We sell hobby and classroom kits, and teachers ask for a small two-legged robot, driven by servos, that pupils can build and then program to walk on a table.
We want a design for that biped, ready for a first year's production.

1. Volume is 300 kits a year. It is a cheap product, and cost decides between workable options.
2. Standing, it must fit within 120 mm wide, 85 mm deep and 115 mm high, loose wiring not counted. It may weigh at most 150 g with its cells.
3. It must walk forwards, backwards and round a curve. Each full step must advance a foot by at least 15 mm, with the moving sole at least 5 mm clear of the table.
4. Stopped on one foot it must stay up, with its centre of mass at least 5 mm inside the sole's edge.
5. It must use the 9 g micro servos that schools keep as spares: body 24 x 12 mm, 32.5 mm over the ears, 20-tooth spline of 4.8 mm, 3.5 to 6 V, stall torque 0.13 N m at 4.8 V. Their plugs have three contacts at 2.54 mm.
6. Holding any pose of the gait, no servo may need more than half its stall torque.
7. It runs on ordinary alkaline AAA cells (IEC R03). Pupils change them without tools, and a cell put in backwards must do no harm.
8. The controls must bear a careless finger press of 10 N.
9. Pupils build it with hand tools and without soldering.
10. Use is indoors and dry.

We are a small workshop with woodworking and light metalworking machines. Local firms offer machining, sheet work, casting, moulding, printing and electronics assembly, and we buy from the usual hobby and hardware catalogues.

**Design reasoning**

**What walking asks of the frame**

1. **Two joints a leg.** The robot must shift its weight over one foot, then carry the other foot forward. An ankle that rolls about a fore-and-aft axis does the first, and a hip that turns about an upright axis does the second. One motor with cranks would be cheaper, but its fixed gait can't steer. Knees would add two servos, 18 g and more current for a lift that the ankles already give. So there are four servos.

2. **Legs 26 mm apart.** With the hips swinging 25 degrees each way, a full step is 2 x 26 x sin 25° = 22 mm. Hip servos set side by side, 12 mm apart, would give only 10 mm. At a lean of 16 degrees the free sole, kept level, rises 26 x sin 16° = 7.2 mm in mid-swing, and 26 x cos 25° x sin 16° = 6.5 mm at both ends of the swing.

3. **Soles 48 x 70 mm, with 7 mm between them.** The ankle's axis lies 9.5 mm from a sole's inner edge and 38.5 mm from its outer edge. The robot weighs 120 g, or 1.18 N. With all of that on the outer edge, the ankle holds 1.18 x 38.5 = 45 N mm. Soles that used the full 120 mm of width would reach 47 mm out and ask for 55 N mm. That is more than half of the 95 N mm that a servo has left at 3.5 V.

4. **Balance on one foot.** I estimate that the parts above the ankles weigh 90 g, with their centre 55 mm above the ankle axes. A 16 degree lean brings that centre 13 - 13 cos 16° + 55 sin 16° = 15.7 mm from the midline. The two feet nearly balance each other, so the whole robot's centre is about 12 mm out, 8 mm inside the sole's inner edge.

**Stacking the weight over the hips**

5. **Battery under the controller.** End to end, a 63 mm box and a 50 mm board need 113 mm of depth, and 85 is allowed. Side by side they fit, but about 45 g of box and cells 22 mm off the midline, against a light board, moves the centre of mass some 7 mm sideways. That would leave 1 mm inside the sole's edge, where 5 are asked. Stacked, both stay on the midline, and the plugs' tops come to 100 mm.

6. **Three cells.** Two give 3.0 V, under the servos' 3.5 V. Four fresh ones give about 6.4 V, over their 6 V. Three give 4.5 V.

7. **Two rubber bands hold the stack.** They seat in notches in the deck's edges. The rear one holds the box, and the front one also holds the board. Screws would call for a tool at each change of cells.

**Carrying the load through servos and horns**

8. **Ankle servos lie on the feet and hip servos stand on brackets, bonded with epoxy.** Screwing through the ears would need an upright plate on each foot and a raised seat round each hip servo. An ankle's stall torque puts 130 / (20 x 24² / 6) = 0.07 MPa on the edge of a foot's bond and, across the 12 mm width of a hip servo's base with its recessed corners, about 0.3 MPa on a bracket's. The price is that a dead servo is replaced with its foot or bracket. Schools stock only servos, so the buyer must still be asked whether to supply spare feet and brackets.

9. **An L bracket joins ankle to hip.** It is 5052-H32 aluminium, 1.2 mm thick and 12 mm wide. Its front flange is screwed to the ankle horn's arm at three points over 7 mm; at stall each outer screw carries 130 / 7 = 19 N. The top flange's underside is 20.8 mm above the ankle's axis. The servo body's corner sweeps 19.2 mm and passes beneath. Only the ear meets the flange, after 57 degrees of roll; the gait uses 16 that way.

10. **The deck is 2.5 mm plywood on two double-armed horns.** Each horn has two countersunk screws, 22 mm apart. A 6.5 mm hole takes the hub's nose and lets the centre screw through from above. The screw heads are sunk 0.3 mm so that the box lies flat.

**Cells that pupils can change**

11. **The box opens downwards.** Its lid lies on the deck, so the bands keep it shut and the top stays whole for the controller. The lid slides back 4 mm and lifts off.

12. **Reversed cells should make no contact.** Keepers stand 0.4 mm proud of each plus button. A cell's raised pole enters the 7 mm window between them, and its flat end can't.

13. **A 3 mm foam pad lies between box and board.** Solder tails reach 1.4 mm below the board, and windows in the pad clear them. The pad reaches under both push buttons, which are surface-mounted and have no tails, so a press goes into the box.

**Making 300 a year**

- Feet and deck: routed from one thickness of plywood. The notch corners have a 1.2 mm radius, for a cutter of up to 2.4 mm.
- Brackets: laser-cut, folded once with an inside radius of one sheet thickness, then drilled and countersunk in a jig. The holes stay clear of the bend.
- Box and lid: sintered from PA12 powder and dyed black. Two moulds would not pay at this number. Walls are 1.2 mm or more in general, sliding fits have 0.25 mm of play, and the hollows are open so that the powder comes out.
- Controller: a two-layer FR4 board, machine-placed, with its headers, battery socket and slide switch soldered by the supplier.
- Pad: laser-cut from self-adhesive foam sheet.
- Bought: servos with horns and leads, thread-forming screws, push-in AAA contacts with springs, cells, bands and masking tape.

**Building the robot**

1. Centre the servos. Screw the brackets to the ankle horns and the deck to the hip horns.
2. Roughen the faces and bond the ankle servos to the feet, as a mirrored pair.
3. Push each ankle horn, with its bracket upright, on its spline and fit the centre screw.
4. Bond the hip servos on the brackets.
5. Lower the deck on both hip splines and fit their centre screws, before the box covers them.
6. Load the cells in the ready-wired box, slide the lid shut, lay the box on the deck and fit the rear band.
7. Stick the pad under the board, lay both on the box and fit the front band.
8. Plug in the leads, leave slack for the joints and wrap the bundle with tape.

**Check against the brief**

- Volume and cost: the processes suit 300 a year; not costed. A kit's price has to be worked out from quotes.
- Size: met. 103 mm wide of 120, 73 mm deep of 85 and 100 mm high of 115, over the plugs. The loose lead loops rise about 16 mm more.
- Mass: met, 120 g of 150.
- Step: met, 22 mm against 15. At the ends of the swing the soles are still 3.6 mm apart sideways.
- Sole clearance: to be tested. It is 6.5 mm at the ends of the swing, before any play in the servos.
- Forwards, backwards and curves: to be tested. Steering comes from unequal swings of both hips. With both soles down, one hip turned alone brings the feet together after about 12 degrees of toe-in or 17 of toe-out, so the gait must never do that.
- Balance on one foot: to be tested; the estimate is 8 mm.
- Servo torque: met. 45 N mm is 35% of the rated stall torque, and 48% at 3.5 V; half is allowed.
- Standard servos and plugs: met. Body 24 x 12 mm, ears 32.5 mm, 20 teeth on 4.8 mm, contacts at 2.54 mm.
- Alkaline AAA cells: three of the largest take 32.1 of the bay's 32.7 mm; walking time is to be tested.
- Cells changed without tools: met, though both bands and the board come off first.
- Reversed cell: not shown. The contact plates' 0.25 mm of play leaves 0.15 of the keepers' 0.4 mm, before sintering tolerance. The plates' slots must be tighter, then tried with reversed cells.
- 10 N press: met by the legs, missed by the slide switch. Pushed sideways at its tip, the 4.5 mm lever sees 10 x 4.5 / (1.5³ / 6) = 80 MPa, too much for acetal; a 3 mm lever, at 53 MPa, must replace it. The start button stands straight in front of the left hip's axis, so that leg can take the whole 10 N, at a lever of 10.8 mm. The ankle horn's arm, 2.5 mm thick and 3.7 mm wide beside its first hole, then sees 10 x 10.8 / (3.7 x 2.5² / 6) = 28 MPa, against 65 for acetal. The other button and the slide switch lie between the hips, at most 12 mm behind the arm, and give less. This is why the controls stand at the front of the board: behind the plugs and outside the hip's axis, a press would put 11.3 N on the near leg at a lever of 34 mm, and about 100 MPa on the arm.
- Built with hand tools, no soldering: to be tested with pupils. Epoxy can sensitise skin, so they need gloves.
- Programming by pupils: open. The processor and its serial socket aren't in the model yet and must be chosen.
- Indoor, dry use: met; nothing is sealed.

One more weak spot is the supply. With an estimated 0.9 ohm in cells and wiring, and 7.4 ohm for each starting servo, four starting at once draw 4.5 / (0.9 + 1.85) = 1.6 A and pull the servos' supply to 3.0 V. So the controller's servo routine, still to be written, must start them one by one, whatever pupils program: one alone draws 4.5 / (0.9 + 7.4) = 0.54 A and leaves 4.0 V. At a walking current of 0.5 A the supply reaches 3.5 V while each cell still gives 1.32 V, so part of the charge goes unused. That current is also above the slide switch's 0.3 A rating, so the switch only turns on a transistor on the board, rated 4 A, which carries the servos' current. The board's tracks still have to be laid out round the controls and this transistor; the model doesn't have them.

design.py (build123d, millimetres) builds the pieces and their assembly, and ends with product, the parts list, where each made piece names the folder of its shop programs. Its other words: bodies: what moves as one, the first standing still; joins: how the copies of a body hold; joints: a tree, each at 0 in the pose drawn; after: joints that move first; holds_by: the pair that keeps a setting, or hand, or load; lifted: off the floor for this move; stops: copies that meet at the end of a range; cables: drawn only; order: each copy with the way it comes from, and how far; show: about six seconds of the product at work; in_place: wound, tied or threaded where it sits; yearly: how many are made in a year; spec: the ratings, loads, sizes and flows of such a product.

FILE: design.py
"""Four-servo biped walking robot. It faces -y; its left leg is at +x."""
from build123d import *


SIDES = (1, -1)

# Plywood
PLY = 2.5
FOOT_W, FOOT_L, FOOT_CLIP, FOOT_GAP = 48, 70, 5, 7
DECK_W, DECK_L, DECK_Y = 44, 68, 4
NOTCH_W, NOTCH_R, NOTCH_PITCH = 4, 1.2, 45
DECK_HOLE_D, DECK_HUB_HOLE_D = 1.6, 6.5

# Micro servo, with its shaft along z
SERVO_L, SERVO_W, SERVO_H, SHAFT_INSET = 24, 12, 20, 5.5
SERVO_MID = SERVO_L / 2 - SHAFT_INSET
EAR_L, EAR_T, EAR_Z, EAR_PITCH, EAR_HOLE_D = 32.5, 1.5, 15, 28, 2
TOWER_H, TOWER_D, IDLER_D, IDLER_X = 4.5, 10.8, 7, 7
SEAM_ZS, SEAM = (4, 14.5), 0.2
CORNER_INSET, CORNER_H = 1.4, 1.8
LEAD_Z, GROMMET_H, SHAFT_PILOT_D, SHAFT_PILOT_H = 5, 0.8, 1.3, 6
SPLINE_D, SPLINE_ROOT_D, SPLINE_TEETH, SPLINE_H, JOURNAL_H = 4.8, 4.4, 20, 2.4, 5

# Horns, as they come with the servo. The hub's nose stands proud of the arms, and the centre screw lies sunk in it.
HUB_D, HUB_H, HUB_GAP, NOSE_D, NOSE_H = 7, 4.3, 0.2, 6, 1.2
HUB_RECESS_D, HUB_RECESS_H = 3.6, 1.8
ARM_T, ARM_ROOT_D, ARM_TIP_D, LINK_HOLE_D = 2.5, 5.5, 4, 1
HORN_HOLES = [7.5 + 3.5 * n for n in range(3)]
HIP_HORN_R = HORN_HOLES[1]
HORN_Z = SERVO_H + TOWER_H + HUB_GAP
HORN_FACE = HORN_Z + HUB_H

# Bracket, from the ankle's axis
SHEET, BEND_R = 1.2, 1.2
BRACKET_W, BRACKET_L, BRACKET_TOP, BRACKET_KNEE, BRACKET_CORNER_R = 12, 29, 22, 14.5, 0.8
TIP_W, TIP_Z, TIP_SEAT_D = 4.6, 2.6, NOSE_D + 0.4
BRACKET_HOLE_D = 1.5

# Screws: diameter, length, head
HORN_SCREW, CENTRE_SCREW, CASE_SCREW = (1.4, 4, 2), (1.7, 6, 3.2, 1.2), (1, 15, 2.2, 0.9)
DECK_SCREW, SUNK = (1.4, 5, 2.8), 0.3

# Masking tape
TAPE_W, LABEL_L, LABEL_T, LABEL_SHIFT = 15, 18, 0.2, 2
WRAP_W, WRAP_H, WRAP_T, WRAP_AT = 11.5, 4, 0.3, (9.5, 43.5, 91)

# Battery box for three AAA cells (IEC R03, 10.5 x 44.5 at most), lid down
BOX_W, BOX_L, BOX_H, BOX_Y, BOX_R, BOX_EDGE_R = 38, 63, 16, 6, 2, 1.5
LID_FRONT, LID_H = -28.5, 6
SLOT_W, SLOT_H, SLOT_PITCH, SLOT_Z = 7, 1.8, 23.5, 2.8
WALL, END_WALL, PLAY, BAY_Z, REAR_SLOT_Z, TAB_L = 1.2, 1.7, 0.25, 4.2, 4, 1.5
CLICK_D, CLICK_H, CLICK_Y, CLICK_Z, LID_SLIDE = 3, 0.35, -26, 4, 4
CELL_D, CELL_L, CELL_PITCH, CELL_Z, RIB_H = 10.3, 44.3, 10.8, 9.4, 2.8
CONTACT_W, CONTACT_T, CONTACT_CLIP, BUTTON_H = 9, 0.4, 2, 1.2  # stock push-in contacts for AAA cells
BARB_W, BARB_L, BARB_H = 2, 4, 0.6
KEEPER_PROUD, WINDOW_W = 0.4, 7  # the keepers hold a reversed cell off the plus button
SPRING_D, SPRING_TIP_D, SPRING_WIRE, SPRING_COILS, SPRING_L, SPRING_FREE = 6.4, 3.8, 0.6, 4, 5, 7
POST_D, DUCT_W, OUTLET_X, OUTLET_W, OUTLET_Z = 2.4, 3, -13.5, 3, 7.5
TAG_X, TAG_Z, DUCT_X, DUCT_Z = 14, 12.5, 15.6, 14  # where the leads are soldered on, and where they run
LIP_W, LIP_L, LIP_Z = BOX_W - 2 * (WALL + PLAY), BOX_L - 2 * (WALL + PLAY), WALL + PLAY
BAY_W, BAY_L = LIP_W - 2 * WALL, CELL_L + SPRING_L + BUTTON_H + 2 * CONTACT_T
BAY_FRONT = END_WALL - BOX_L / 2
BAY_Y, BAY_REAR = BAY_FRONT + BAY_L / 2, BAY_FRONT + BAY_L
ROOM_FRONT, ROOM_REAR = BAY_REAR + END_WALL, LIP_L / 2 - WALL
POST_Y = (ROOM_FRONT + ROOM_REAR) / 2
CLICKS = [(side * (BOX_W / 2 - WALL + CLICK_H - CLICK_D / 2), CLICK_Y, CLICK_Z) for side in SIDES]

# Rubber bands
BAND_W, BAND_T, BAND_SLANT, BAND_BITE = 3.2, 1.2, 10, 0.1

# Controller, from its centre
BOARD_W, BOARD_L, BOARD_T, BOARD_R, BOARD_Y = 44, 50, 1.6, 1.5, 4
BOARD_HOLE_D, BOARD_HOLE_INSET = 2.2, 3
PITCH, PIN_W, PIN_H, PIN_HOLE_D, HEADER_H, TAIL = 2.54, 0.64, 6, 1, 2.6, 3  # standard 0.1 inch pin header, its tails clipped
BANK_X, BANK_ROWS = 17, [-2.2 + row * PITCH for row in range(4)]
USED_HEADERS = [(side * BANK_X, row) for row in (BANK_ROWS[3], BANK_ROWS[2]) for side in SIDES]
SOCKET, SOCKET_MOUTH, SOCKET_DEPTH, SOCKET_OFFSET = (5.9, 4.5, 6), (4.7, 3.3), 5, 0.55  # standard two-pin PH socket
SOCKET_PITCH, SOCKET_PIN_W, SOCKET_HOLE_D, SOCKET_AT = 2, 0.5, 0.75, (-15.5, 11.2)
KEY_SLOT_W, PLUG_PLAY = 3.2, 0.2
# The controls stand at the front, close behind the ankle horns that carry a press on them
BUTTONS, PUSH, PUSH_STEM_D, PUSH_H = [(13, -9), (4, -9)], (6, 6, 3.5), 3.5, 5
SWITCH_AT, SERIAL_AT, CRYSTAL_AT, BYPASS_AT = (-8, -9), (0.8, 17.3), (-7, 10), (4.6, 9)
TRANSISTOR, TRANSISTOR_AT = (2.9, 1.3, 1.1), (-8, 17.6)  # SOT-23; it carries the servos' current for the slide switch
PLUG_H, PLUG_GRIP, WIRE_D = 15, 0.03, 1.2

# Slide switch of the standard SS-12D00 pattern, with three pins at 2.54; its lever stands at the rear, off
SWITCH_W, SWITCH_L, SWITCH_H, FRAME_T = 3.7, 8.6, 4.5, 0.3
LEVER_W, LEVER_H, THROW = 1.5, 4.5, 2
SLIDER, SLIDER_PLAY, SWITCH_PIN_W, SWITCH_HOLE_D = (2.2, 4, 1.5), 0.1, 0.5, 0.8

# Foam pad, from the controller's centre. It reaches from under the front band, beneath both buttons, to the rear;
# behind it the rear band crosses the box, clear of the solder tails.
PAD_W, PAD_FRONT, PAD_REAR, PAD_T, PAD_R = 34, -23, 20.6, 3, 1
PAD_NOTCH, PAD_NOTCH_Y, PAD_WINDOW, PAD_WINDOW_AT, PAD_SLOT = (8.5, 16.5), 4.5, (10.5, 11.5), (2, 13.2), (4, 8)

# Where things stand
LEG_X, ANKLE_BACK_Y, HIP_Y = 13, 12, 4.5
ANKLE_Z = PLY + SERVO_W / 2
BRACKET_Y = ANKLE_BACK_Y - HORN_FACE - SHEET
HIP_Z = ANKLE_Z + BRACKET_TOP
DECK_Z = HIP_Z + HORN_FACE
BOX_Z = DECK_Z + PLY
BOARD_Z = BOX_Z + BOX_H + PAD_T
PARTS_Z = BOARD_Z + BOARD_T

# Joints and gait, in degrees
ROLL_UP, ROLL_DOWN = 57, 90  # the sole's outer edge: up to where the servo's ear meets the bracket, down to the servo's own stop
TOE_IN, TOE_OUT = 43, 71  # to where a bracket meets the other leg, and one foot the other
LEAN, PUSH_OFF, SWING = 16, 10, 25

UP = (Align.CENTER, Align.CENTER, Align.MIN)
DOWN = (Align.CENTER, Align.CENTER, Align.MAX)
REARWARD = (Align.CENTER, Align.MIN, Align.MIN)
HIP_HOLES = [(side * LEG_X, HIP_Y - DECK_Y) for side in SIDES]
DECK_HOLES = [(x, y + end * HIP_HORN_R) for x, y in HIP_HOLES for end in SIDES]
CASE_CORNERS = [(SERVO_MID + i * (SERVO_L / 2 - CORNER_INSET), j * (SERVO_W / 2 - CORNER_INSET)) for i in SIDES for j in SIDES]


def facing(origin, z_dir, x_dir=(1, 0, 0)):
    return Plane(origin, x_dir=x_dir, z_dir=z_dir).location


# Ways as the robot sees them
FRONT, REAR, LEFT, RIGHT, ABOVE, BELOW = (0, -1, 0), (0, 1, 0), (1, 0, 0), (-1, 0, 0), (0, 0, 1), (0, 0, -1)

# The contact plates in the box: two links, minus and plus
BAY_START, BAY_END = facing((0, BAY_FRONT, CELL_Z), REAR), facing((0, BAY_REAR, CELL_Z), FRONT)
LINKS = [BAY_START * Pos(CELL_PITCH / 2, 0), BAY_END * Pos(-CELL_PITCH / 2, 0)]
TERMINALS = [BAY_START * Pos(-CELL_PITCH, 0), BAY_END * Pos(CELL_PITCH, 0)]
MINUS_POLES = [TERMINALS[0], BAY_END, BAY_START * Pos(CELL_PITCH, 0)]


def make_foot():
    with BuildPart() as foot:
        with BuildSketch() as sole:
            Rectangle(FOOT_W, FOOT_L)
            chamfer(sole.vertices(), FOOT_CLIP)
        extrude(amount=PLY)
    return foot.part


def make_deck():
    with BuildPart() as deck:
        with BuildSketch():
            Rectangle(DECK_W, DECK_L)
            with GridLocations(DECK_W, NOTCH_PITCH, 2, 2):
                RectangleRounded(DECK_W - BOX_W, NOTCH_W, NOTCH_R, mode=Mode.SUBTRACT)
        extrude(amount=PLY)
        with Locations(*HIP_HOLES):  # each takes a horn's nose, and lets its centre screw through
            Hole(DECK_HUB_HOLE_D / 2)
        with Locations(Plane.XY.offset(PLY)), Locations(*DECK_HOLES):
            CounterSinkHole(DECK_HOLE_D / 2, DECK_SCREW[2] / 2 + SUNK, counter_sink_angle=90)
    return deck.part


def bracket_outline(height):
    """The bracket from the front, up to a height: its taper ends at the nose of the horn's hub."""
    half = [(TIP_W / 2, TIP_Z), (BRACKET_W / 2, BRACKET_KNEE), (BRACKET_W / 2, height)]
    with BuildSketch() as outline:
        Polygon(*half, *[(-x, y) for x, y in reversed(half)], align=None)
        Circle(TIP_SEAT_D / 2, mode=Mode.SUBTRACT)
    return outline.sketch


def make_bracket():
    """The origin lies on the ankle's axis, in the front face."""
    with BuildPart() as bracket:
        with BuildSketch(Plane.YZ) as section:
            Polygon((0, 0), (SHEET, 0), (SHEET, BRACKET_TOP - SHEET), (BRACKET_L, BRACKET_TOP - SHEET),
                    (BRACKET_L, BRACKET_TOP), (0, BRACKET_TOP), align=None)
            fillet(section.vertices().sort_by_distance((0, BRACKET_TOP))[1], BEND_R)
            fillet(section.vertices().sort_by_distance((0, BRACKET_TOP))[0], BEND_R + SHEET)
        extrude(amount=BRACKET_W / 2, both=True)
        with BuildSketch(Plane.XZ):
            add(bracket_outline(BRACKET_TOP))
        extrude(amount=-BRACKET_L, mode=Mode.INTERSECT)
        fillet(bracket.edges().filter_by(Axis.Z).group_by(Axis.Y)[-1], BRACKET_CORNER_R)
        with Locations(*[facing((0, 0, height), FRONT) for height in HORN_HOLES]):
            CounterSinkHole(BRACKET_HOLE_D / 2, HORN_SCREW[2] / 2, SHEET, 90)
    return bracket.part


def make_controller():
    with BuildPart() as board:
        with BuildSketch():
            RectangleRounded(BOARD_W, BOARD_L, BOARD_R)
            with GridLocations(BOARD_W - 2 * BOARD_HOLE_INSET, BOARD_L - 2 * BOARD_HOLE_INSET, 2, 2):
                Circle(BOARD_HOLE_D / 2, mode=Mode.SUBTRACT)
            with Locations(*USED_HEADERS), GridLocations(PITCH, 0, 3, 1):
                Circle(PIN_HOLE_D / 2, mode=Mode.SUBTRACT)
            with Locations(SOCKET_AT), GridLocations(SOCKET_PITCH, 0, 2, 1):
                Circle(SOCKET_HOLE_D / 2, mode=Mode.SUBTRACT)
            with Locations(SWITCH_AT), GridLocations(0, PITCH, 1, 3):
                Circle(SWITCH_HOLE_D / 2, mode=Mode.SUBTRACT)
        extrude(amount=BOARD_T)
    return board.part


def make_board_pad():
    with BuildPart() as pad:
        with BuildSketch() as outline:
            with Locations((0, (PAD_FRONT + PAD_REAR) / 2)):
                Rectangle(PAD_W, PAD_REAR - PAD_FRONT)
            with Locations((0, PAD_NOTCH_Y)), GridLocations(PAD_W, 0, 2, 1):  # room for the tails of headers and battery socket
                Rectangle(*PAD_NOTCH, mode=Mode.SUBTRACT)
            with Locations(PAD_WINDOW_AT):  # for those of serial socket and bypass capacitor
                Rectangle(*PAD_WINDOW, mode=Mode.SUBTRACT)
            with Locations(SWITCH_AT, CRYSTAL_AT):  # and for those of slide switch and crystal
                Rectangle(*PAD_SLOT, mode=Mode.SUBTRACT)
            fillet(outline.vertices(), PAD_R)
        extrude(amount=PAD_T)
    return pad.part


def make_label():
    with BuildPart() as label:
        Box(LABEL_L, TAPE_W, LABEL_T, align=UP)
    return label.part


def make_lead_wrap():
    with BuildPart() as wrap:
        with BuildSketch():
            RectangleRounded(WRAP_W + 2 * WRAP_T, WRAP_H + 2 * WRAP_T, 1 + WRAP_T)
            RectangleRounded(WRAP_W, WRAP_H, 1, mode=Mode.SUBTRACT)
        extrude(amount=TAPE_W / 2, both=True)
    return wrap.part


def make_servo_case():
    with BuildPart() as case:
        with BuildSketch(), Locations((SERVO_MID, 0)):
            RectangleRounded(SERVO_L, SERVO_W, 1)
        extrude(amount=SERVO_H)
        fillet(case.edges().group_by(Axis.Z)[-1], 0.4)
        for z in SEAM_ZS:
            with BuildSketch(Plane.XY.offset(z)), Locations((SERVO_MID, 0)):
                Rectangle(SERVO_L, SERVO_W)
                RectangleRounded(SERVO_L - 2 * SEAM, SERVO_W - 2 * SEAM, 1, mode=Mode.SUBTRACT)
            extrude(amount=SEAM, mode=Mode.SUBTRACT)
        with BuildSketch(Plane.XY.offset(EAR_Z)), Locations((SERVO_MID, 0)):
            RectangleRounded(EAR_L, SERVO_W, 2.5)
            with GridLocations(EAR_PITCH, 0, 2, 1):
                Circle(EAR_HOLE_D / 2, mode=Mode.SUBTRACT)
        extrude(amount=EAR_T)
        with BuildSketch(Plane.XY.offset(EAR_Z)):  # gear housing
            Circle(TOWER_D / 2)
            with Locations((IDLER_X, 0)):
                Circle(IDLER_D / 2)
        extrude(amount=SERVO_H + TOWER_H - EAR_Z)
        fillet(case.edges().group_by(Axis.Z)[-1], 0.6)
        with Locations((-SHAFT_INSET, 0, LEAD_Z)):  # the lead's grommet
            Box(2 * GROMMET_H, 4 * WIRE_D, 2 * WIRE_D)
        with Locations(*CASE_CORNERS):
            Cylinder(CORNER_INSET + 0.5, CORNER_H, align=UP, mode=Mode.SUBTRACT)
            Cylinder(CASE_SCREW[0] / 2, CASE_SCREW[1] + CORNER_H, align=UP, mode=Mode.SUBTRACT)
        with Locations((0, 0, SERVO_H + TOWER_H)):
            Hole(SPLINE_D / 2 + 0.03, JOURNAL_H)
    return case.part


def spline():
    """Micro servo output spline, 4.8 mm with 20 teeth."""
    tip_and_root = (SPLINE_D / 2, SPLINE_ROOT_D / 2)
    with BuildSketch() as teeth:
        Polygon(*[Vector(tip_and_root[i % 2], 0).rotate(Axis.Z, i * 180 / SPLINE_TEETH) for i in range(2 * SPLINE_TEETH)], align=None)
    return teeth.sketch


def make_servo_shaft():
    with BuildPart() as shaft:
        with Locations((0, 0, HORN_Z)):
            Cylinder(SPLINE_D / 2, JOURNAL_H + HUB_GAP, align=DOWN)
        with BuildSketch(Plane.XY.offset(HORN_Z)):
            add(spline())
        extrude(amount=SPLINE_H)
        with Locations((0, 0, HORN_Z + SPLINE_H)):
            Hole(SHAFT_PILOT_D / 2, SHAFT_PILOT_H)
    return shaft.part


def horn(arms):
    """A servo's horn with one or two arms. The origin lies in the arms' outer face."""
    reach = HORN_HOLES[-1]
    with BuildSketch() as arm:
        Polygon((0, -ARM_ROOT_D / 2), (reach, -ARM_TIP_D / 2), (reach, ARM_TIP_D / 2), (0, ARM_ROOT_D / 2), align=None)
        with Locations((reach, 0)):
            Circle(ARM_TIP_D / 2)
        with Locations(*[(r, 0) for r in HORN_HOLES]):
            Circle(LINK_HOLE_D / 2, mode=Mode.SUBTRACT)
    with BuildPart() as part:
        with Locations((0, 0, NOSE_H)):
            Cone(HUB_D / 2, NOSE_D / 2, HUB_H + NOSE_H, align=DOWN)
        fillet(part.edges().group_by(Axis.Z)[-1], 0.4)
        with BuildSketch(), PolarLocations(0, arms):
            add(arm.sketch)
        extrude(amount=-ARM_T)
        with BuildSketch(Plane.XY.offset(-HUB_H)):
            add(spline())
        extrude(amount=SPLINE_H, mode=Mode.SUBTRACT)
        with Locations((0, 0, NOSE_H)):
            CounterBoreHole(CENTRE_SCREW[0] / 2 + 0.1, HUB_RECESS_D / 2, HUB_RECESS_H)
    return part.part


def make_ankle_horn():
    return horn(1)


def make_hip_horn():
    return horn(2)


def pan_screw(d, length, head_d, head_h):
    with BuildPart() as screw:
        Cylinder(head_d / 2, head_h, align=UP)
        fillet(screw.edges().group_by(Axis.Z)[-1], head_h * 0.45)
        Cylinder(d / 2, length - 0.8 * d, align=DOWN)
        with Locations((0, 0, -length)):
            Cone(0.1 * d, d / 2, 0.8 * d, align=UP)
        with Locations((0, 0, head_h)), PolarLocations(0, 2, angular_range=180):
            Box(0.6 * head_d, 0.15 * head_d, head_h, mode=Mode.SUBTRACT)
    return screw.part


def countersunk_screw(d, length, head_d):
    with BuildPart() as screw:
        Cone(d / 2, head_d / 2, (head_d - d) / 2, align=DOWN)
        Cylinder(d / 2, length, align=DOWN)
        chamfer(screw.edges().group_by(Axis.Z)[0], 0.1)
        with PolarLocations(0, 2, angular_range=180):
            Box(0.55 * head_d, 0.15 * head_d, 0.35 * head_d, mode=Mode.SUBTRACT)
    return screw.part


def box_outside():
    with BuildPart() as outside:
        with BuildSketch():
            RectangleRounded(BOX_W, BOX_L, BOX_R)
        extrude(amount=BOX_H)
        fillet(outside.edges().filter_by(Plane.XY), BOX_EDGE_R)
    return outside.part


def lid_room(inset):
    """The lid's share of the outside."""
    with BuildPart() as room:
        with Locations((0, LID_FRONT + inset)):
            Box(BOX_W + 2, BOX_L, LID_H, align=REARWARD)
        with Locations((0, BAY_FRONT + inset)):
            Box(BAY_W - 2 * inset, BOX_L, WALL, align=REARWARD)
    return room.part


def box_hollow():
    # The room inside the box
    top, keeper = BOX_H - WALL, CONTACT_T + BUTTON_H + KEEPER_PROUD
    with BuildPart() as hollow:
        with Locations((0, BAY_Y)):  # the bay, with two ribs between the cells
            Box(BAY_W, BAY_L - 2 * keeper, top, align=UP)
            with Locations((0, 0, top)), GridLocations(CELL_PITCH, 0, 2, 1):
                Box(WALL, BAY_L, RIB_H, align=DOWN, mode=Mode.SUBTRACT)
            with GridLocations(CELL_PITCH, 0, 3, 1):  # windows between the keepers
                Box(WINDOW_W, BAY_L, CELL_Z + WINDOW_W / 2, align=UP)
        for plates, width in ((LINKS, CONTACT_W + CELL_PITCH), (TERMINALS, CONTACT_W)):  # slots and barb seats
            with Locations(*plates):
                Box(width + 2 * PLAY, 2 * (CELL_Z - BAY_Z), CONTACT_T + PLAY, align=UP)
                Box(BARB_W + 2 * PLAY, BARB_L, BARB_H, align=DOWN)
        with Locations((0, BAY_FRONT, top - DUCT_W)), GridLocations(BAY_W - DUCT_W, 0, 2, 1):  # ducts for the leads
            Box(DUCT_W, BAY_L + END_WALL, DUCT_W, align=REARWARD)
        with Locations((0, POST_Y)):  # room behind the bay, with a post for strain relief
            Box(BAY_W, ROOM_REAR - ROOM_FRONT, top, align=UP)
            Cylinder(POST_D / 2, top, align=UP, mode=Mode.SUBTRACT)
        with Locations((OUTLET_X, POST_Y)):
            Box(OUTLET_W, BOX_L / 2, OUTLET_Z + WIRE_D, align=REARWARD)
        with Locations((0, BAY_FRONT)):  # the lid's runners and posts slide under it all
            Box(BAY_W, ROOM_REAR - BAY_FRONT, BAY_Z, align=REARWARD)
    return hollow.part

def make_battery_box():
    with BuildPart() as box:
        add(box_outside())
        add(lid_room(0), mode=Mode.SUBTRACT)
        with BuildSketch(Plane.XY.offset(LIP_Z)):  # the lip that the lid slides on
            RectangleRounded(LIP_W, LIP_L, BOX_R - WALL - PLAY)
        extrude(amount=LID_H - LIP_Z)
        with Locations(*CLICKS):  # a nub on each side clicks into the lid
            Cylinder(CLICK_D / 2, LID_H - CLICK_Z, align=UP)
        add(box_hollow(), mode=Mode.SUBTRACT)
        with Locations((0, -BOX_L / 2, SLOT_Z)), GridLocations(SLOT_PITCH, 0, 2, 1):  # slots for the lid's tabs
            Box(SLOT_W, 2 * END_WALL, SLOT_H, mode=Mode.SUBTRACT)
        with Locations((0, LIP_L / 2, REAR_SLOT_Z)):  # and for its rear tab
            Box(SLOT_W, 2 * WALL, SLOT_H, mode=Mode.SUBTRACT)
    return box.part

def make_box_lid():
    """A tray that is laid on and slid forward, until its three tabs are in their slots and it clicks."""
    tab = (SLOT_W - 2 * PLAY, 2 * TAB_L, SLOT_H - 2 * PLAY)
    with BuildPart() as lid:
        add(box_outside())
        add(lid_room(PLAY), mode=Mode.INTERSECT)
        with BuildSketch(Plane.XY.offset(WALL)):
            RectangleRounded(BOX_W - 2 * WALL, BOX_L - 2 * WALL, BOX_R - WALL)
        extrude(amount=LID_H, mode=Mode.SUBTRACT)
        with Locations(*CLICKS), Locations((0, 0, -PLAY)):  # seats for the nubs
            Cylinder(CLICK_D / 2 + 0.03, LID_H, align=UP, mode=Mode.SUBTRACT)
        with Locations((0, BAY_Y, WALL)), GridLocations(CELL_PITCH, 0, 3, 1):  # runners under the cells
            Box(WALL, CELL_L - 2 * LID_SLIDE, BAY_Z - PLAY - WALL, align=UP)
        with Locations((0, BAY_FRONT + PLAY)), GridLocations(SLOT_PITCH, 0, 2, 1):  # front tabs on their posts
            with Locations((0, 0, WALL)):
                Box(tab[0], TAB_L, SLOT_Z + tab[2] / 2 - WALL, align=REARWARD)
            with Locations((0, 0, SLOT_Z)):
                Box(*tab)
        with Locations((0, BOX_L / 2 - TAB_L, REAR_SLOT_Z)):  # rear tab
            Box(*tab)
    return lid.part


def contact(poles, button_x=None):
    """A contact plate for one or two cells. A springy lanced barb on its back locks it in the box; a lead passes its clipped corner."""
    with BuildPart() as plate:
        Box(CONTACT_W + CELL_PITCH * (poles - 1), CONTACT_W, CONTACT_T, align=UP)
        chamfer(plate.edges().filter_by(Axis.Z), CONTACT_CLIP)
        with BuildSketch(Plane.YZ):
            with BuildLine():
                bow = ThreePointArc((-BARB_L / 2, 0), (0, -BARB_H), (BARB_L / 2, 0))
                Line(bow @ 1, bow @ 0)
            make_face()
        extrude(amount=BARB_W / 2, both=True)
        if button_x is not None:
            with Locations((button_x, 0, CONTACT_T)):
                Cone(3, 2, BUTTON_H, align=UP)
    return plate.part


def make_cell_spring():
    """A conical coil, whose tip bears inside the 4.3 mm flat of the cell's minus pole."""
    base, tip = Vector(SPRING_D - SPRING_WIRE, 0, SPRING_WIRE) / 2, Vector(SPRING_TIP_D - SPRING_WIRE, 0, 2 * SPRING_L - SPRING_WIRE) / 2
    steps = 8 * SPRING_COILS
    with BuildPart() as spring:
        with BuildLine():
            coil = Spline([(base + (tip - base) * n / steps).rotate(Axis.Z, 45 * n) for n in range(steps + 1)])
        with BuildSketch(Plane(coil @ 0, z_dir=coil % 0)):
            Circle(SPRING_WIRE / 2)
        sweep(is_frenet=True)
    return spring.part


def make_cell():
    with BuildPart() as cell:
        Cylinder(CELL_D / 2, CELL_L - 1.2, align=UP)
        chamfer(cell.edges().filter_by(GeomType.CIRCLE), 0.4)
        Cylinder(1.85, CELL_L, align=UP)
    return cell.part


def make_band(half, slant):
    # A doubled band round an outline that starts at the deck's underside; its two turns are one ring without twists
    with BuildSketch(Plane.XZ) as stack:
        Polygon(*half, *[(-x, z) for x, z in reversed(half)], align=None)
    outside, parting, inside = (offset(stack.sketch, grow - BAND_BITE) for grow in (BAND_T, BAND_T - 0.4, 0))
    with BuildPart() as band:
        extrude(outside, amount=10, both=True)
        with Locations(Location((0, 0, PLY / 2), (-slant, 0, 0))):
            Box(100, 0.3, 100, mode=Mode.SUBTRACT)
            extrude(parting, amount=10, both=True)
            Box(100, BAND_W, 100, mode=Mode.INTERSECT)
        extrude(inside, amount=10, both=True, mode=Mode.SUBTRACT)
    return band.part


def make_servo_header():
    with BuildPart() as header:
        Box(3 * PITCH, PITCH - 0.04, HEADER_H, align=UP)
        chamfer(header.edges().filter_by(Axis.Z), 0.25)
        with Locations((0, 0, -TAIL)), GridLocations(PITCH, 0, 3, 1):
            Box(PIN_W, PIN_W, TAIL + HEADER_H + PIN_H, align=UP)
    return header.part


def make_servo_plug():
    with BuildPart() as plug:
        Box(3 * PITCH, PITCH - 0.04, PLUG_H, align=UP)
        chamfer(plug.edges().filter_by(Axis.Z), 0.25)
        with GridLocations(PITCH, 0, 3, 1):
            Box(PIN_W - PLUG_GRIP, PIN_W - PLUG_GRIP, PIN_H + 1, align=UP, mode=Mode.SUBTRACT)
            with Locations((0, 0, PLUG_H)):
                Box(1.6, 1.6, 2, mode=Mode.SUBTRACT)
    return plug.part


def make_battery_socket():
    with BuildPart() as socket:
        with Locations((0, SOCKET_OFFSET)):
            Box(*SOCKET, align=UP)
        with Locations((0, SOCKET_OFFSET, SOCKET[2])):
            Box(*SOCKET_MOUTH, SOCKET_DEPTH, align=DOWN, mode=Mode.SUBTRACT)
            with Locations((0, SOCKET[1] / 2)):  # the slot for the plug's key
                Box(KEY_SLOT_W, SOCKET[1], SOCKET_DEPTH, align=DOWN, mode=Mode.SUBTRACT)
        with Locations((0, 0, -TAIL)), GridLocations(SOCKET_PITCH, 0, 2, 1):
            Box(SOCKET_PIN_W, SOCKET_PIN_W, TAIL + SOCKET_DEPTH, align=UP)
    return socket.part


def make_battery_plug():
    """The origin lies between its two contacts, at the socket's mouth."""
    width, depth = (size - PLUG_PLAY for size in SOCKET_MOUTH)
    with BuildPart() as plug:
        with Locations((0, SOCKET_OFFSET)):
            Box(width, depth, SOCKET_DEPTH, align=DOWN)
            Box(SOCKET[0], depth, 2, align=UP)
            with Locations((0, SOCKET[1] / 4)):  # its key lets it in one way only
                Box(KEY_SLOT_W - PLUG_PLAY, SOCKET[1] / 2, SOCKET_DEPTH, align=DOWN)
        with GridLocations(SOCKET_PITCH, 0, 2, 1):
            Box(SOCKET_PIN_W - PLUG_GRIP, SOCKET_PIN_W - PLUG_GRIP, SOCKET_DEPTH, align=DOWN, mode=Mode.SUBTRACT)
    return plug.part


def make_slide_switch():
    """A steel frame, folded down over both ends of its base."""
    with BuildPart() as switch:
        Box(SWITCH_W, SWITCH_L, SWITCH_H, align=UP)
        fillet(switch.edges().filter_by(Axis.X).group_by(Axis.Z)[-1], FRAME_T)
        with GridLocations(SWITCH_W, 0, 2, 1):
            Box(2 * FRAME_T, SWITCH_L - 2 * FRAME_T, SWITCH_H - FRAME_T, align=UP, mode=Mode.SUBTRACT)
        with Locations((0, 0, SWITCH_H - FRAME_T)):  # the lever's window and the slider's room
            Box(LEVER_W + SLIDER_PLAY, LEVER_W + THROW, FRAME_T, align=UP, mode=Mode.SUBTRACT)
            Box(SLIDER[0] + SLIDER_PLAY, SLIDER[1] + THROW + SLIDER_PLAY, SLIDER[2] + SLIDER_PLAY, align=DOWN, mode=Mode.SUBTRACT)
        with GridLocations(0, PITCH, 1, 3):
            Box(SWITCH_PIN_W, SWITCH_PIN_W, TAIL, align=DOWN)
    return switch.part


def make_switch_lever():
    """The origin lies in the top face of its slider."""
    with BuildPart() as lever:
        Box(*SLIDER, align=DOWN)
        Box(LEVER_W, LEVER_W, FRAME_T + LEVER_H, align=UP)
        chamfer(lever.edges().group_by(Axis.Z)[-1], 0.15)
    return lever.part


def make_push_button():
    with BuildPart() as button:
        Box(*PUSH, align=UP)
        Cylinder(PUSH_STEM_D / 2, PUSH_H, align=UP)
    return button.part


def make_transistor():
    with BuildPart() as transistor:
        Box(*TRANSISTOR, align=UP)
        with Locations((-0.95, -0.6), (0.95, -0.6), (0, 0.6)):  # its three leads
            Box(0.4, 1.2, 0.15, align=UP)
    return transistor.part


ANKLES = [facing((side * LEG_X, ANKLE_BACK_Y, ANKLE_Z), FRONT, (side, 0, 0)) for side in SIDES]
HIPS = [Location((side * LEG_X, HIP_Y, HIP_Z), (0, 0, -90)) for side in SIDES]
SERVOS = ANKLES + HIPS
ANKLE_HORNS = [facing((side * LEG_X, ANKLE_BACK_Y - HORN_FACE, ANKLE_Z), FRONT, ABOVE) for side in SIDES]
HIP_HORNS = [hip * Pos(0, 0, HORN_FACE) for hip in HIPS]
PLUGS = [Vector(x, BOARD_Y + y, PARTS_Z + HEADER_H) for x, y in USED_HEADERS]
BATTERY_PLUG = Vector(SOCKET_AT) + (0, BOARD_Y, PARTS_Z + SOCKET[2])
SWITCH = Vector(SWITCH_AT) + (0, BOARD_Y, PARTS_Z)
LEVER = SWITCH + (0, THROW / 2, SWITCH_H - FRAME_T)
WRAP = facing(WRAP_AT, (-0.25, -0.25, 1), (1, 1, 0.5))
BOX = Pos(0, BOX_Y, BOX_Z)
FRONT_LOOP = [(BOX_W / 2, 0), (BOARD_W / 2, BOARD_Z - DECK_Z), (BOARD_W / 2, PARTS_Z - DECK_Z)]
REAR_LOOP = [(BOX_W / 2, 0), (BOX_W / 2, PLY + BOX_H - 0.7), (BOX_W / 2 - 0.7, PLY + BOX_H)]

if __name__ == "__main__":
    foot, bracket, label, cell = make_foot(), make_bracket(), make_label(), make_cell()
    case, shaft, ankle_horn, hip_horn = make_servo_case(), make_servo_shaft(), make_ankle_horn(), make_hip_horn()
    centre_screw, horn_screw, deck_screw = pan_screw(*CENTRE_SCREW), countersunk_screw(*HORN_SCREW), countersunk_screw(*DECK_SCREW)
    case_screw, header, plug = pan_screw(*CASE_SCREW), make_servo_header(), make_servo_plug()
    link, spring, button = contact(2, -CELL_PITCH / 2), make_cell_spring(), make_push_button()
    assembly = Compound(children=[
        *[Pos(side * (FOOT_GAP + FOOT_W) / 2, 0, 0) * foot for side in SIDES],  # Foot
        *[servo * case for servo in SERVOS],  # Servo case
        *[servo * shaft for servo in SERVOS],  # Servo shaft
        *[servo * facing((x, y, CORNER_H), BELOW) * case_screw for servo in SERVOS for x, y in CASE_CORNERS],  # Case screw
        *[servo * facing((SERVO_MID + LABEL_SHIFT, side * SERVO_W / 2, SERVO_H / 2), (0, side, 0)) * label for servo, side in zip(ANKLES, SIDES)],  # Label
        *[servo * facing((SERVO_MID - LABEL_SHIFT, side * SERVO_W / 2, SERVO_H / 2), (0, side, 0)) * label for servo, side in zip(HIPS, SIDES)],  # Label
        *[place * ankle_horn for place in ANKLE_HORNS],  # Ankle horn
        *[place * hip_horn for place in HIP_HORNS],  # Hip horn
        *[place * Pos(0, 0, NOSE_H - HUB_RECESS_H) * centre_screw for place in ANKLE_HORNS],  # Centre screw
        *[place * Pos(0, 0, NOSE_H - HUB_RECESS_H) * centre_screw for place in HIP_HORNS],  # Centre screw
        *[Pos(side * LEG_X, BRACKET_Y, ANKLE_Z) * bracket for side in SIDES],  # Bracket
        *[place * Pos(r, 0, SHEET) * horn_screw for place in ANKLE_HORNS for r in HORN_HOLES],  # Horn screw
        Pos(0, DECK_Y, DECK_Z) * make_deck(),  # Deck-1
        *[Pos(x, DECK_Y + y, BOX_Z - SUNK) * deck_screw for x, y in DECK_HOLES],  # Deck screw
        BOX * make_battery_box(),  # Battery box-1
        BOX * make_box_lid(),  # Box lid-1
        *[BOX * place * link for place in LINKS],  # Link contact
        BOX * TERMINALS[0] * contact(1),  # Minus contact-1
        BOX * TERMINALS[1] * contact(1, 0),  # Plus contact-1
        *[BOX * pole * Pos(0, 0, CONTACT_T) * spring for pole in MINUS_POLES],  # Cell spring
        *[BOX * pole * Pos(0, 0, CONTACT_T + SPRING_L) * cell for pole in MINUS_POLES],  # Cell
        Pos(0, BOARD_Y, BOX_Z + BOX_H) * make_board_pad(),  # Board pad-1
        Pos(0, BOARD_Y, BOARD_Z) * make_controller(),  # Controller-1
        Pos(0, DECK_Y - NOTCH_PITCH / 2, DECK_Z) * make_band(FRONT_LOOP, BAND_SLANT),  # Front band-1
        Pos(0, DECK_Y + NOTCH_PITCH / 2, DECK_Z) * make_band(REAR_LOOP, 0),  # Rear band-1
        *[Pos(place) * Pos(0, 0, -HEADER_H) * header for place in PLUGS],  # Servo header
        Pos(BATTERY_PLUG) * Pos(0, 0, -SOCKET[2]) * make_battery_socket(),  # Battery socket-1
        Pos(SWITCH) * make_slide_switch(),  # Slide switch-1
        Pos(LEVER) * make_switch_lever(),  # Switch lever-1
        *[Pos(x, BOARD_Y + y, PARTS_Z) * button for x, y in BUTTONS],  # Push button
        Pos(Vector(TRANSISTOR_AT) + (0, BOARD_Y, PARTS_Z)) * make_transistor(),  # Transistor-1
        *[Pos(place) * plug for place in PLUGS],  # Servo plug
        Pos(BATTERY_PLUG) * make_battery_plug(),  # Battery plug-1
        WRAP * make_lead_wrap(),  # Lead wrap-1
    ])


def copies(name, *numbers):
    return [f"{name}-{n}" for n in numbers]


def servo_body(n):
    return [f"Servo case-{n}", *copies("Case screw", *range(4 * n - 3, 4 * n + 1))]


def horn_screws(n):
    return copies("Horn screw", *range(3 * n - 2, 3 * n + 1))


def labelled_servo(n):
    return [*servo_body(n), f"Label-{n}"]


def leg(n):
    return [f"Servo shaft-{n}", f"Ankle horn-{n}", f"Centre screw-{n}", f"Bracket-{n}", *horn_screws(n), *labelled_servo(n + 2)]


def put(names, way=ABOVE, travel=20):
    return {"put": names, "from": way, "travel": travel}


def fit_servo(n, label_side):
    return [put([*servo_body(n), f"Servo shaft-{n}"], travel=30), put([f"Label-{n}"], label_side)]


def build_leg(n, outward):
    shin = [{"put": [f"Ankle horn-{n}"]}, put([f"Bracket-{n}"], FRONT, 35), put(horn_screws(n), FRONT)]
    return {"group": f"leg {n}", "steps": [
        {"put": [f"Foot-{n}"]}, *fit_servo(n, ABOVE), {"group": f"shin {n}", "steps": shin}, put([f"@shin {n}"], FRONT, 35),
        put([f"Centre screw-{n}"], FRONT), *fit_servo(n + 2, outward)]}


def in_wrap(column, layer, z, heading=BELOW):
    """A place in the bundle: the body, the point, the lead's direction and the step from wire to wire."""
    frame = Plane(WRAP)
    at = frame.from_local_coords((column * 3.2 * WIRE_D, layer * 1.1 * WIRE_D, z))
    return "trunk", at, frame.from_local_coords(heading) - frame.origin, frame.x_dir * WIRE_D


def straight(column, layer):
    return [in_wrap(column, layer, end * TAPE_W / 2) for end in SIDES]


def folded(column):
    """A hip's lead is longer than it needs, and lies three times in the bundle."""
    rising = [in_wrap(column, 0, -end * TAPE_W / 2, ABOVE) for end in SIDES]
    return [*straight(column, -1), in_wrap(column + 0.3, -0.5, -1.5 * TAPE_W, REAR), *rising,
            in_wrap(column - 0.8, 0.5, 1.5 * TAPE_W, REAR), *straight(column, 1)]


def servo_lead(n, body, arch, bundle, slack):
    """Three wires from plug n over an arch, through the bundle and down into servo n."""
    plug_top, case_frame = PLUGS[n - 1] + (0, 0, PLUG_H - 1), Plane(SERVOS[n - 1])
    outward = Vector(SIDES[(n - 1) % 2], 0, 0)
    route = [("trunk", plug_top, (0, 0, 1), outward * PITCH), ("trunk", *arch, outward * WIRE_D), *bundle,
             *[(body if i else "trunk", *bend, Vector(WIRE_D, 0, 0)) for i, bend in enumerate(slack)],
             (body, case_frame.from_local_coords((-SHAFT_INSET - GROMMET_H, 0, LEAD_Z)), case_frame.x_dir, case_frame.y_dir * WIRE_D)]
    return [{"d": WIRE_D, "finish": finish, "through": [[on, list(Vector(at) + step * k), list(way)] for on, at, way, step in route]}
            for k, finish in ((-1, "#f08a1e plastic"), (0, "#d02a3c plastic"), (1, "#4a2c28 plastic"))]


def battery_lead(finish, side, inside):
    """From a contact, along its duct, round the post for strain relief, through the outlet and up to the plug."""
    turn = [Vector(0, -1, 0).rotate(Axis.Z, 90 * quarter) for quarter in (range(3) if side < 0 else range(2, 7))]
    heights = [OUTLET_Z] * 3 if side < 0 else [OUTLET_Z + WIRE_D * (4 - quarter * 0.7) for quarter in range(5)]
    inside = [*inside, *[(out * (POST_D + WIRE_D + 0.2) / 2 + (0, POST_Y, z), out.rotate(Axis.Z, 90)) for out, z in zip(turn, heights)],
              *[((OUTLET_X + side * WIRE_D / 2, y, OUTLET_Z), REAR) for y in (BOX_L / 2 - 2 * WALL, BOX_L / 2)]]
    route = [*[(BOX.position + at, way) for at, way in inside], ((-24, 39 + side, 71), (-1, -1, 0.5)), ((-33 + side, 15, 90), (0, -0.2, 1)),
             ((-27, 14.5, 97 - side), LEFT), (BATTERY_PLUG + (side * SOCKET_PITCH / 2, 0, 2), BELOW)]
    return {"d": WIRE_D, "finish": finish, "through": [["trunk", list(at), list(way)] for at, way in route]}


def step(swing):
    """The free foot pushes off with its outer edge until the weight is over the other sole, then lifts, swings and lands."""
    on_edge = {"right ankle": -LEAN, "left ankle": LEAN + PUSH_OFF}
    return [{"move": on_edge, "seconds": 0.45}, {"move": LEANING, "seconds": 0.25},
            {"move": {"right hip": -swing, "left hip": swing}, "seconds": 0.6},
            {"move": on_edge, "seconds": 0.25}, {"move": {"right ankle": 0, "left ankle": 0}, "seconds": 0.45}]


def thread_former(head, d, length, start, finish="zinc steel"):
    return {"bought": f"{head} thread-forming screw for plastics, {d} x {length}", "material": "cold-heading steel C10C", "finish": finish,
            "threads": [{"male": True, "d": d, "pitch": -0.45, "from": [0, 0, start], "to": [0, 0, -length]}]}


def countersunk(d, length, head_d):
    return thread_former("blunt countersunk", d, length, (d - head_d) / 2)


SERVO = "micro servo 9 g, 3.5 to 6 V, 0.13 N m at 4.8 V, with lead"
BAND = {"bought": "rubber band no. 16, 60 x 1.6 x 1.2, doubled", "material": "rubber NR", "finish": "#3f8fdc rubber"}
POWER_SWITCH = f"slide switch SS-12D00, one pole, 0.3 A 30 V, lever {LEVER_H}"
CONTACT = {"bought": f"push-in contacts for AAA cells, {CONTACT_W} x {CONTACT_T}, with conical springs of {SPRING_FREE} free length",
           "material": "steel DC01", "finish": "nickel"}
PLATES, SPRINGS = [*copies("Link contact", 1, 2), "Minus contact-1", "Plus contact-1"], copies("Cell spring", 1, 2, 3)
TAPE = {"material": "card", "finish": "#c8bc50 paper"}
LEANING = {"right ankle": -LEAN, "left ankle": LEAN}
FEET_UP = {"right ankle": -ROLL_UP, "left ankle": -ROLL_UP}

product = {
    "name": "Four-servo biped walking robot",
    "yearly": 300,

    "pieces": {
        "Foot": {"folder": "foot", "material": "plywood", "finish": "plywood"},
        "Deck": {"folder": "deck", "material": "plywood", "finish": "plywood"},
        "Bracket": {"folder": "bracket", "material": "aluminium 5052-H32", "finish": "aluminium"},
        "Controller": {"folder": "controller", "material": "FR4", "finish": "green plastic"},
        "Board pad": {"folder": "board_pad", "material": "foam", "finish": "dark grey foam"},  # firm EVA, adhesive on its upper face
        # Too few boxes are made to pay for a mould: they are sintered from nylon, smoothed and dyed black
        "Battery box": {"folder": "battery_box", "material": "PA12", "finish": "black plastic"},
        "Box lid": {"folder": "box_lid", "material": "PA12", "finish": "black plastic"},
        "Label": {"bought": f"paper masking tape, {TAPE_W} mm, torn to {LABEL_L}", **TAPE},
        "Lead wrap": {"bought": f"paper masking tape, {TAPE_W} mm", **TAPE},
        "Servo case": {"bought": SERVO, "material": "ABS", "finish": "black plastic", "grams": 8.3},
        "Servo shaft": {"bought": SERVO, "material": "acetal (POM)", "finish": "white plastic", "grams": 0.3},
        "Case screw": {"bought": SERVO, "material": "cold-heading steel C10C", "finish": "nickel", "grams": 0.1},
        "Ankle horn": {"bought": "micro servo horn, one arm, 20 teeth", "material": "acetal (POM)", "finish": "white plastic"},
        "Hip horn": {"bought": "micro servo horn, two arms, 20 teeth", "material": "acetal (POM)", "finish": "white plastic"},
        "Centre screw": thread_former("pan-head", *CENTRE_SCREW[:2], 0, "blackened steel"),
        "Horn screw": countersunk(*HORN_SCREW),
        "Deck screw": countersunk(*DECK_SCREW),
        "Link contact": CONTACT, "Minus contact": CONTACT, "Plus contact": CONTACT,
        "Cell spring": CONTACT | {"material": "spring steel"},
        "Cell": {"bought": "CELL AAA", "grams": 11.5},
        "Front band": BAND, "Rear band": BAND,
        "Servo header": {"bought": "pin header 1 x 3 at 2.54, 3 A", "material": "PBT-GF30", "finish": "black plastic", "grams": 0.15},
        "Battery socket": {"bought": "PH socket, 2 pins at 2.0, 2 A", "material": "PA6", "finish": "white plastic", "grams": 0.15},
        "Slide switch": {"bought": POWER_SWITCH, "material": "steel DC01", "finish": "nickel", "inside": "black plastic", "grams": 0.3},
        "Switch lever": {"bought": POWER_SWITCH, "material": "acetal (POM)", "finish": "black plastic"},
        "Push button": {"bought": "push button 6 x 6, height 5, surface-mounted", "material": "PA6", "finish": "black plastic", "grams": 0.2},
        "Transistor": {"bought": "P-channel MOSFET, SOT-23, 30 V 4 A, logic level", "material": "PBT-GF30", "finish": "black plastic", "grams": 0.01},
        "Servo plug": {"bought": "servo lead plug, 3 sockets at 2.54", "material": "PA6", "finish": "black plastic"},
        "Battery plug": {"bought": "PH plug, 2 sockets at 2.0", "material": "PA6", "finish": "white plastic"},
    },
    "bodies": {
        "right foot": ["Foot-2", *labelled_servo(2)],
        "right leg": leg(2),
        "trunk": ["Deck-1", *copies("Servo shaft", 3, 4), *copies("Hip horn", 1, 2), *copies("Centre screw", 3, 4), *copies("Deck screw", 1, 2, 3, 4),
                  "Battery box-1", "Box lid-1", *PLATES, *SPRINGS,
                  *copies("Cell", 1, 2, 3), "Board pad-1", "Controller-1", "Front band-1", "Rear band-1", *copies("Servo plug", 1, 2, 3, 4),
                  *copies("Servo header", 1, 2, 3, 4), "Battery socket-1", "Battery plug-1", "Slide switch-1",
                  *copies("Push button", 1, 2), "Transistor-1", "Lead wrap-1"],
        "switch lever": ["Switch lever-1"],
        "left leg": leg(1),
        "left foot": ["Foot-1", *labelled_servo(1)],
    },

    "joins": [
        # The servos are bonded with epoxy, on roughened faces
        *[[f"Servo case-{n}", seat, "glue"] for n, seat in enumerate(copies("Foot", 1, 2) + copies("Bracket", 1, 2), 1)],
        *[[f"Label-{n}", f"Servo case-{n}", "glue"] for n in (1, 2, 3, 4)],
        *[[part, "Battery box-1", "snap"] for part in ("Box lid-1", *PLATES)],
        # The contacts come with each spring spot-welded on its plate
        *[[spring, plate, "weld"] for spring, plate in zip(SPRINGS, ("Minus contact-1", "Link contact-2", "Link contact-1"))],
        # The pad sticks to the board only: the front band presses both on the box, and they lift off for a change of cells
        ["Board pad-1", "Controller-1", "glue"],
        *[[part, "Controller-1", "solder"] for part in (*copies("Servo header", 1, 2, 3, 4), "Battery socket-1", "Slide switch-1",
                                                       *copies("Push button", 1, 2), "Transistor-1")],
        # The plugs hold by their sprung contacts and pull off by hand
        *[[f"Servo plug-{n}", f"Servo header-{n}", "press"] for n in (1, 2, 3, 4)], ["Battery plug-1", "Battery socket-1", "press"],
        # The bands are endless, and grip by their stretch with about 5 N each
        ["Front band-1", "Deck-1", "tie"], ["Front band-1", "Controller-1", "tie"],
        ["Rear band-1", "Deck-1", "tie"], ["Rear band-1", "Battery box-1", "tie"],
    ],
    # Each servo turns 90 degrees each way; the ranges are what the frame leaves of that, with the robot held up.
    # One hip alone runs through with the feet rolled aside; in a stride both turn together, 42 degrees each way until the soles meet.
    "joints": [
        {"name": "right ankle", "type": "hinge", "on": "right foot", "moves": "right leg", "at": [-LEG_X, 0, ANKLE_Z], "axis": REAR,
         "range": [-ROLL_UP, ROLL_DOWN], "lifted": True, "holds_by": ["Servo case-2", "Servo shaft-2"]},
        {"name": "right hip", "type": "hinge", "on": "right leg", "moves": "trunk", "at": [-LEG_X, HIP_Y, DECK_Z], "axis": ABOVE,
         "range": [-TOE_IN, TOE_OUT], "after": FEET_UP, "lifted": True, "holds_by": ["Servo case-4", "Servo shaft-4"]},
        {"name": "left hip", "type": "hinge", "on": "trunk", "moves": "left leg", "at": [LEG_X, HIP_Y, DECK_Z], "axis": ABOVE,
         "range": [-TOE_IN, TOE_OUT], "after": FEET_UP, "lifted": True, "holds_by": ["Servo case-3", "Servo shaft-3"]},
        {"name": "left ankle", "type": "hinge", "on": "left leg", "moves": "left foot", "at": [LEG_X, 0, ANKLE_Z], "axis": REAR,
         "range": [-ROLL_UP, ROLL_DOWN], "lifted": True, "holds_by": ["Servo case-1", "Servo shaft-1"]},
        {"name": "power", "type": "slide", "on": "trunk", "moves": "switch lever", "at": list(LEVER), "axis": FRONT,
         "range": [0, THROW], "holds_by": ["Slide switch-1", "Switch lever-1"]},
    ],
    "stops": [{"joint": "power", "at": end, "between": ["Switch lever-1", "Slide switch-1"]} for end in (0, THROW)],
    "cables": [
        *servo_lead(1, "left foot", ((15, 22, 108), (-0.3, 1, 0.1)), straight(-1, -1),
                    [((20, 43, 64), (0, -0.3, -1)), ((12, 20, 24), (-0.4, -1, -0.8)), ((2, 12, 10.5), (-0.3, -1, -0.5))]),
        *servo_lead(2, "right foot", ((-11, 26, 107), (0.6, 1, 0)), straight(-1, 1),
                    [((10, 46, 60), (-0.2, -0.3, -1)), ((-3, 15, 13.5), (0, -1, -0.8))]),
        *servo_lead(3, "left leg", ((12, 20, 116), (-0.4, 1, 0)), folded(1),
                    [((26, 50, 62), (0, -0.2, -1)), ((23, 36, 43), (-0.3, -1, -0.4))]),
        *servo_lead(4, "right leg", ((-12, 22, 110), (0.6, 1, 0)), folded(0),
                    [((19, 52, 64), (-0.2, -0.2, -1)), ((2, 38, 42), (-0.7, -1, -0.5))]),
        battery_lead("black plastic", -1, [((-TAG_X, BAY_FRONT + CONTACT_T, TAG_Z), (-0.5, 1, 0.5)),
                                           *[((-DUCT_X, y, DUCT_Z), REAR) for y in (BAY_FRONT + SPRING_L, BAY_REAR + WALL)]]),
        battery_lead("#d02a3c plastic", 1, [((TAG_X, BAY_REAR, TAG_Z), REAR)]),
    ],
    "order": [
        build_leg(2, RIGHT), {"put": ["@leg 2"]}, build_leg(1, LEFT), put(["@leg 1"], LEFT, 30),
        {"group": "deck", "steps": [{"put": ["Deck-1"]}, put(copies("Hip horn", 1, 2), BELOW), put(copies("Deck screw", 1, 2, 3, 4))]},
        put(["@deck"]), put(copies("Centre screw", 3, 4)),
        {"group": "battery", "steps": [
            {"put": ["Battery box-1"]}, put([*PLATES, *SPRINGS], BELOW),
            # Each cell goes in minus end first and presses its spring back
            put(copies("Cell", 1, 2, 3), BELOW), {"put": ["Box lid-1"], "path": [[0, LID_SLIDE, 0], [0, 0, -BOX_H]]}]},
        # Each band is doubled and stretched over its end of the stack into the notches
        put(["@battery"]), {"put": ["Rear band-1"], "in_place": "wound"},
        # The plugged headers, the socket and the switch are soldered with the board's other parts
        {"group": "controller", "steps": [
            {"put": ["Controller-1"]}, put([*copies("Servo header", 1, 2), "Battery socket-1"]), put(copies("Servo header", 3, 4)),
            put(["Slide switch-1", "Switch lever-1"]), put([*copies("Push button", 1, 2), "Transistor-1"]), put(["Board pad-1"], BELOW)]},
        put(["@controller"]), {"put": ["Front band-1"], "in_place": "wound"},
        put([*copies("Servo plug", 1, 2), "Battery plug-1"]), put(copies("Servo plug", 3, 4)),
        {"put": ["Lead wrap-1"], "in_place": "wound"},
    ],
    "spec": {"volts": 4.5, "grams": 120, "size": [2 * FOOT_W + FOOT_GAP, None, 100],
             "work": [{"drive": f"{side} {joint}", "by": "motor", "out": f"{side} {joint}", "travel": travel, "newtons": 35, "rated": 120}
                      for joint, travel in (("ankle", ROLL_UP + ROLL_DOWN), ("hip", TOE_IN + TOE_OUT)) for side in ("right", "left")],
             "loads": [{"on": "Controller-1", "newtons": 10, "way": BELOW, "at": [x, BOARD_Y + y, PARTS_Z]} for x, y in BUTTONS]},
    "show": [{"move": {"power": THROW}, "seconds": 0.3}, {"light": True, "seconds": 0.3}, *step(SWING), *step(-SWING), *step(0)],
}
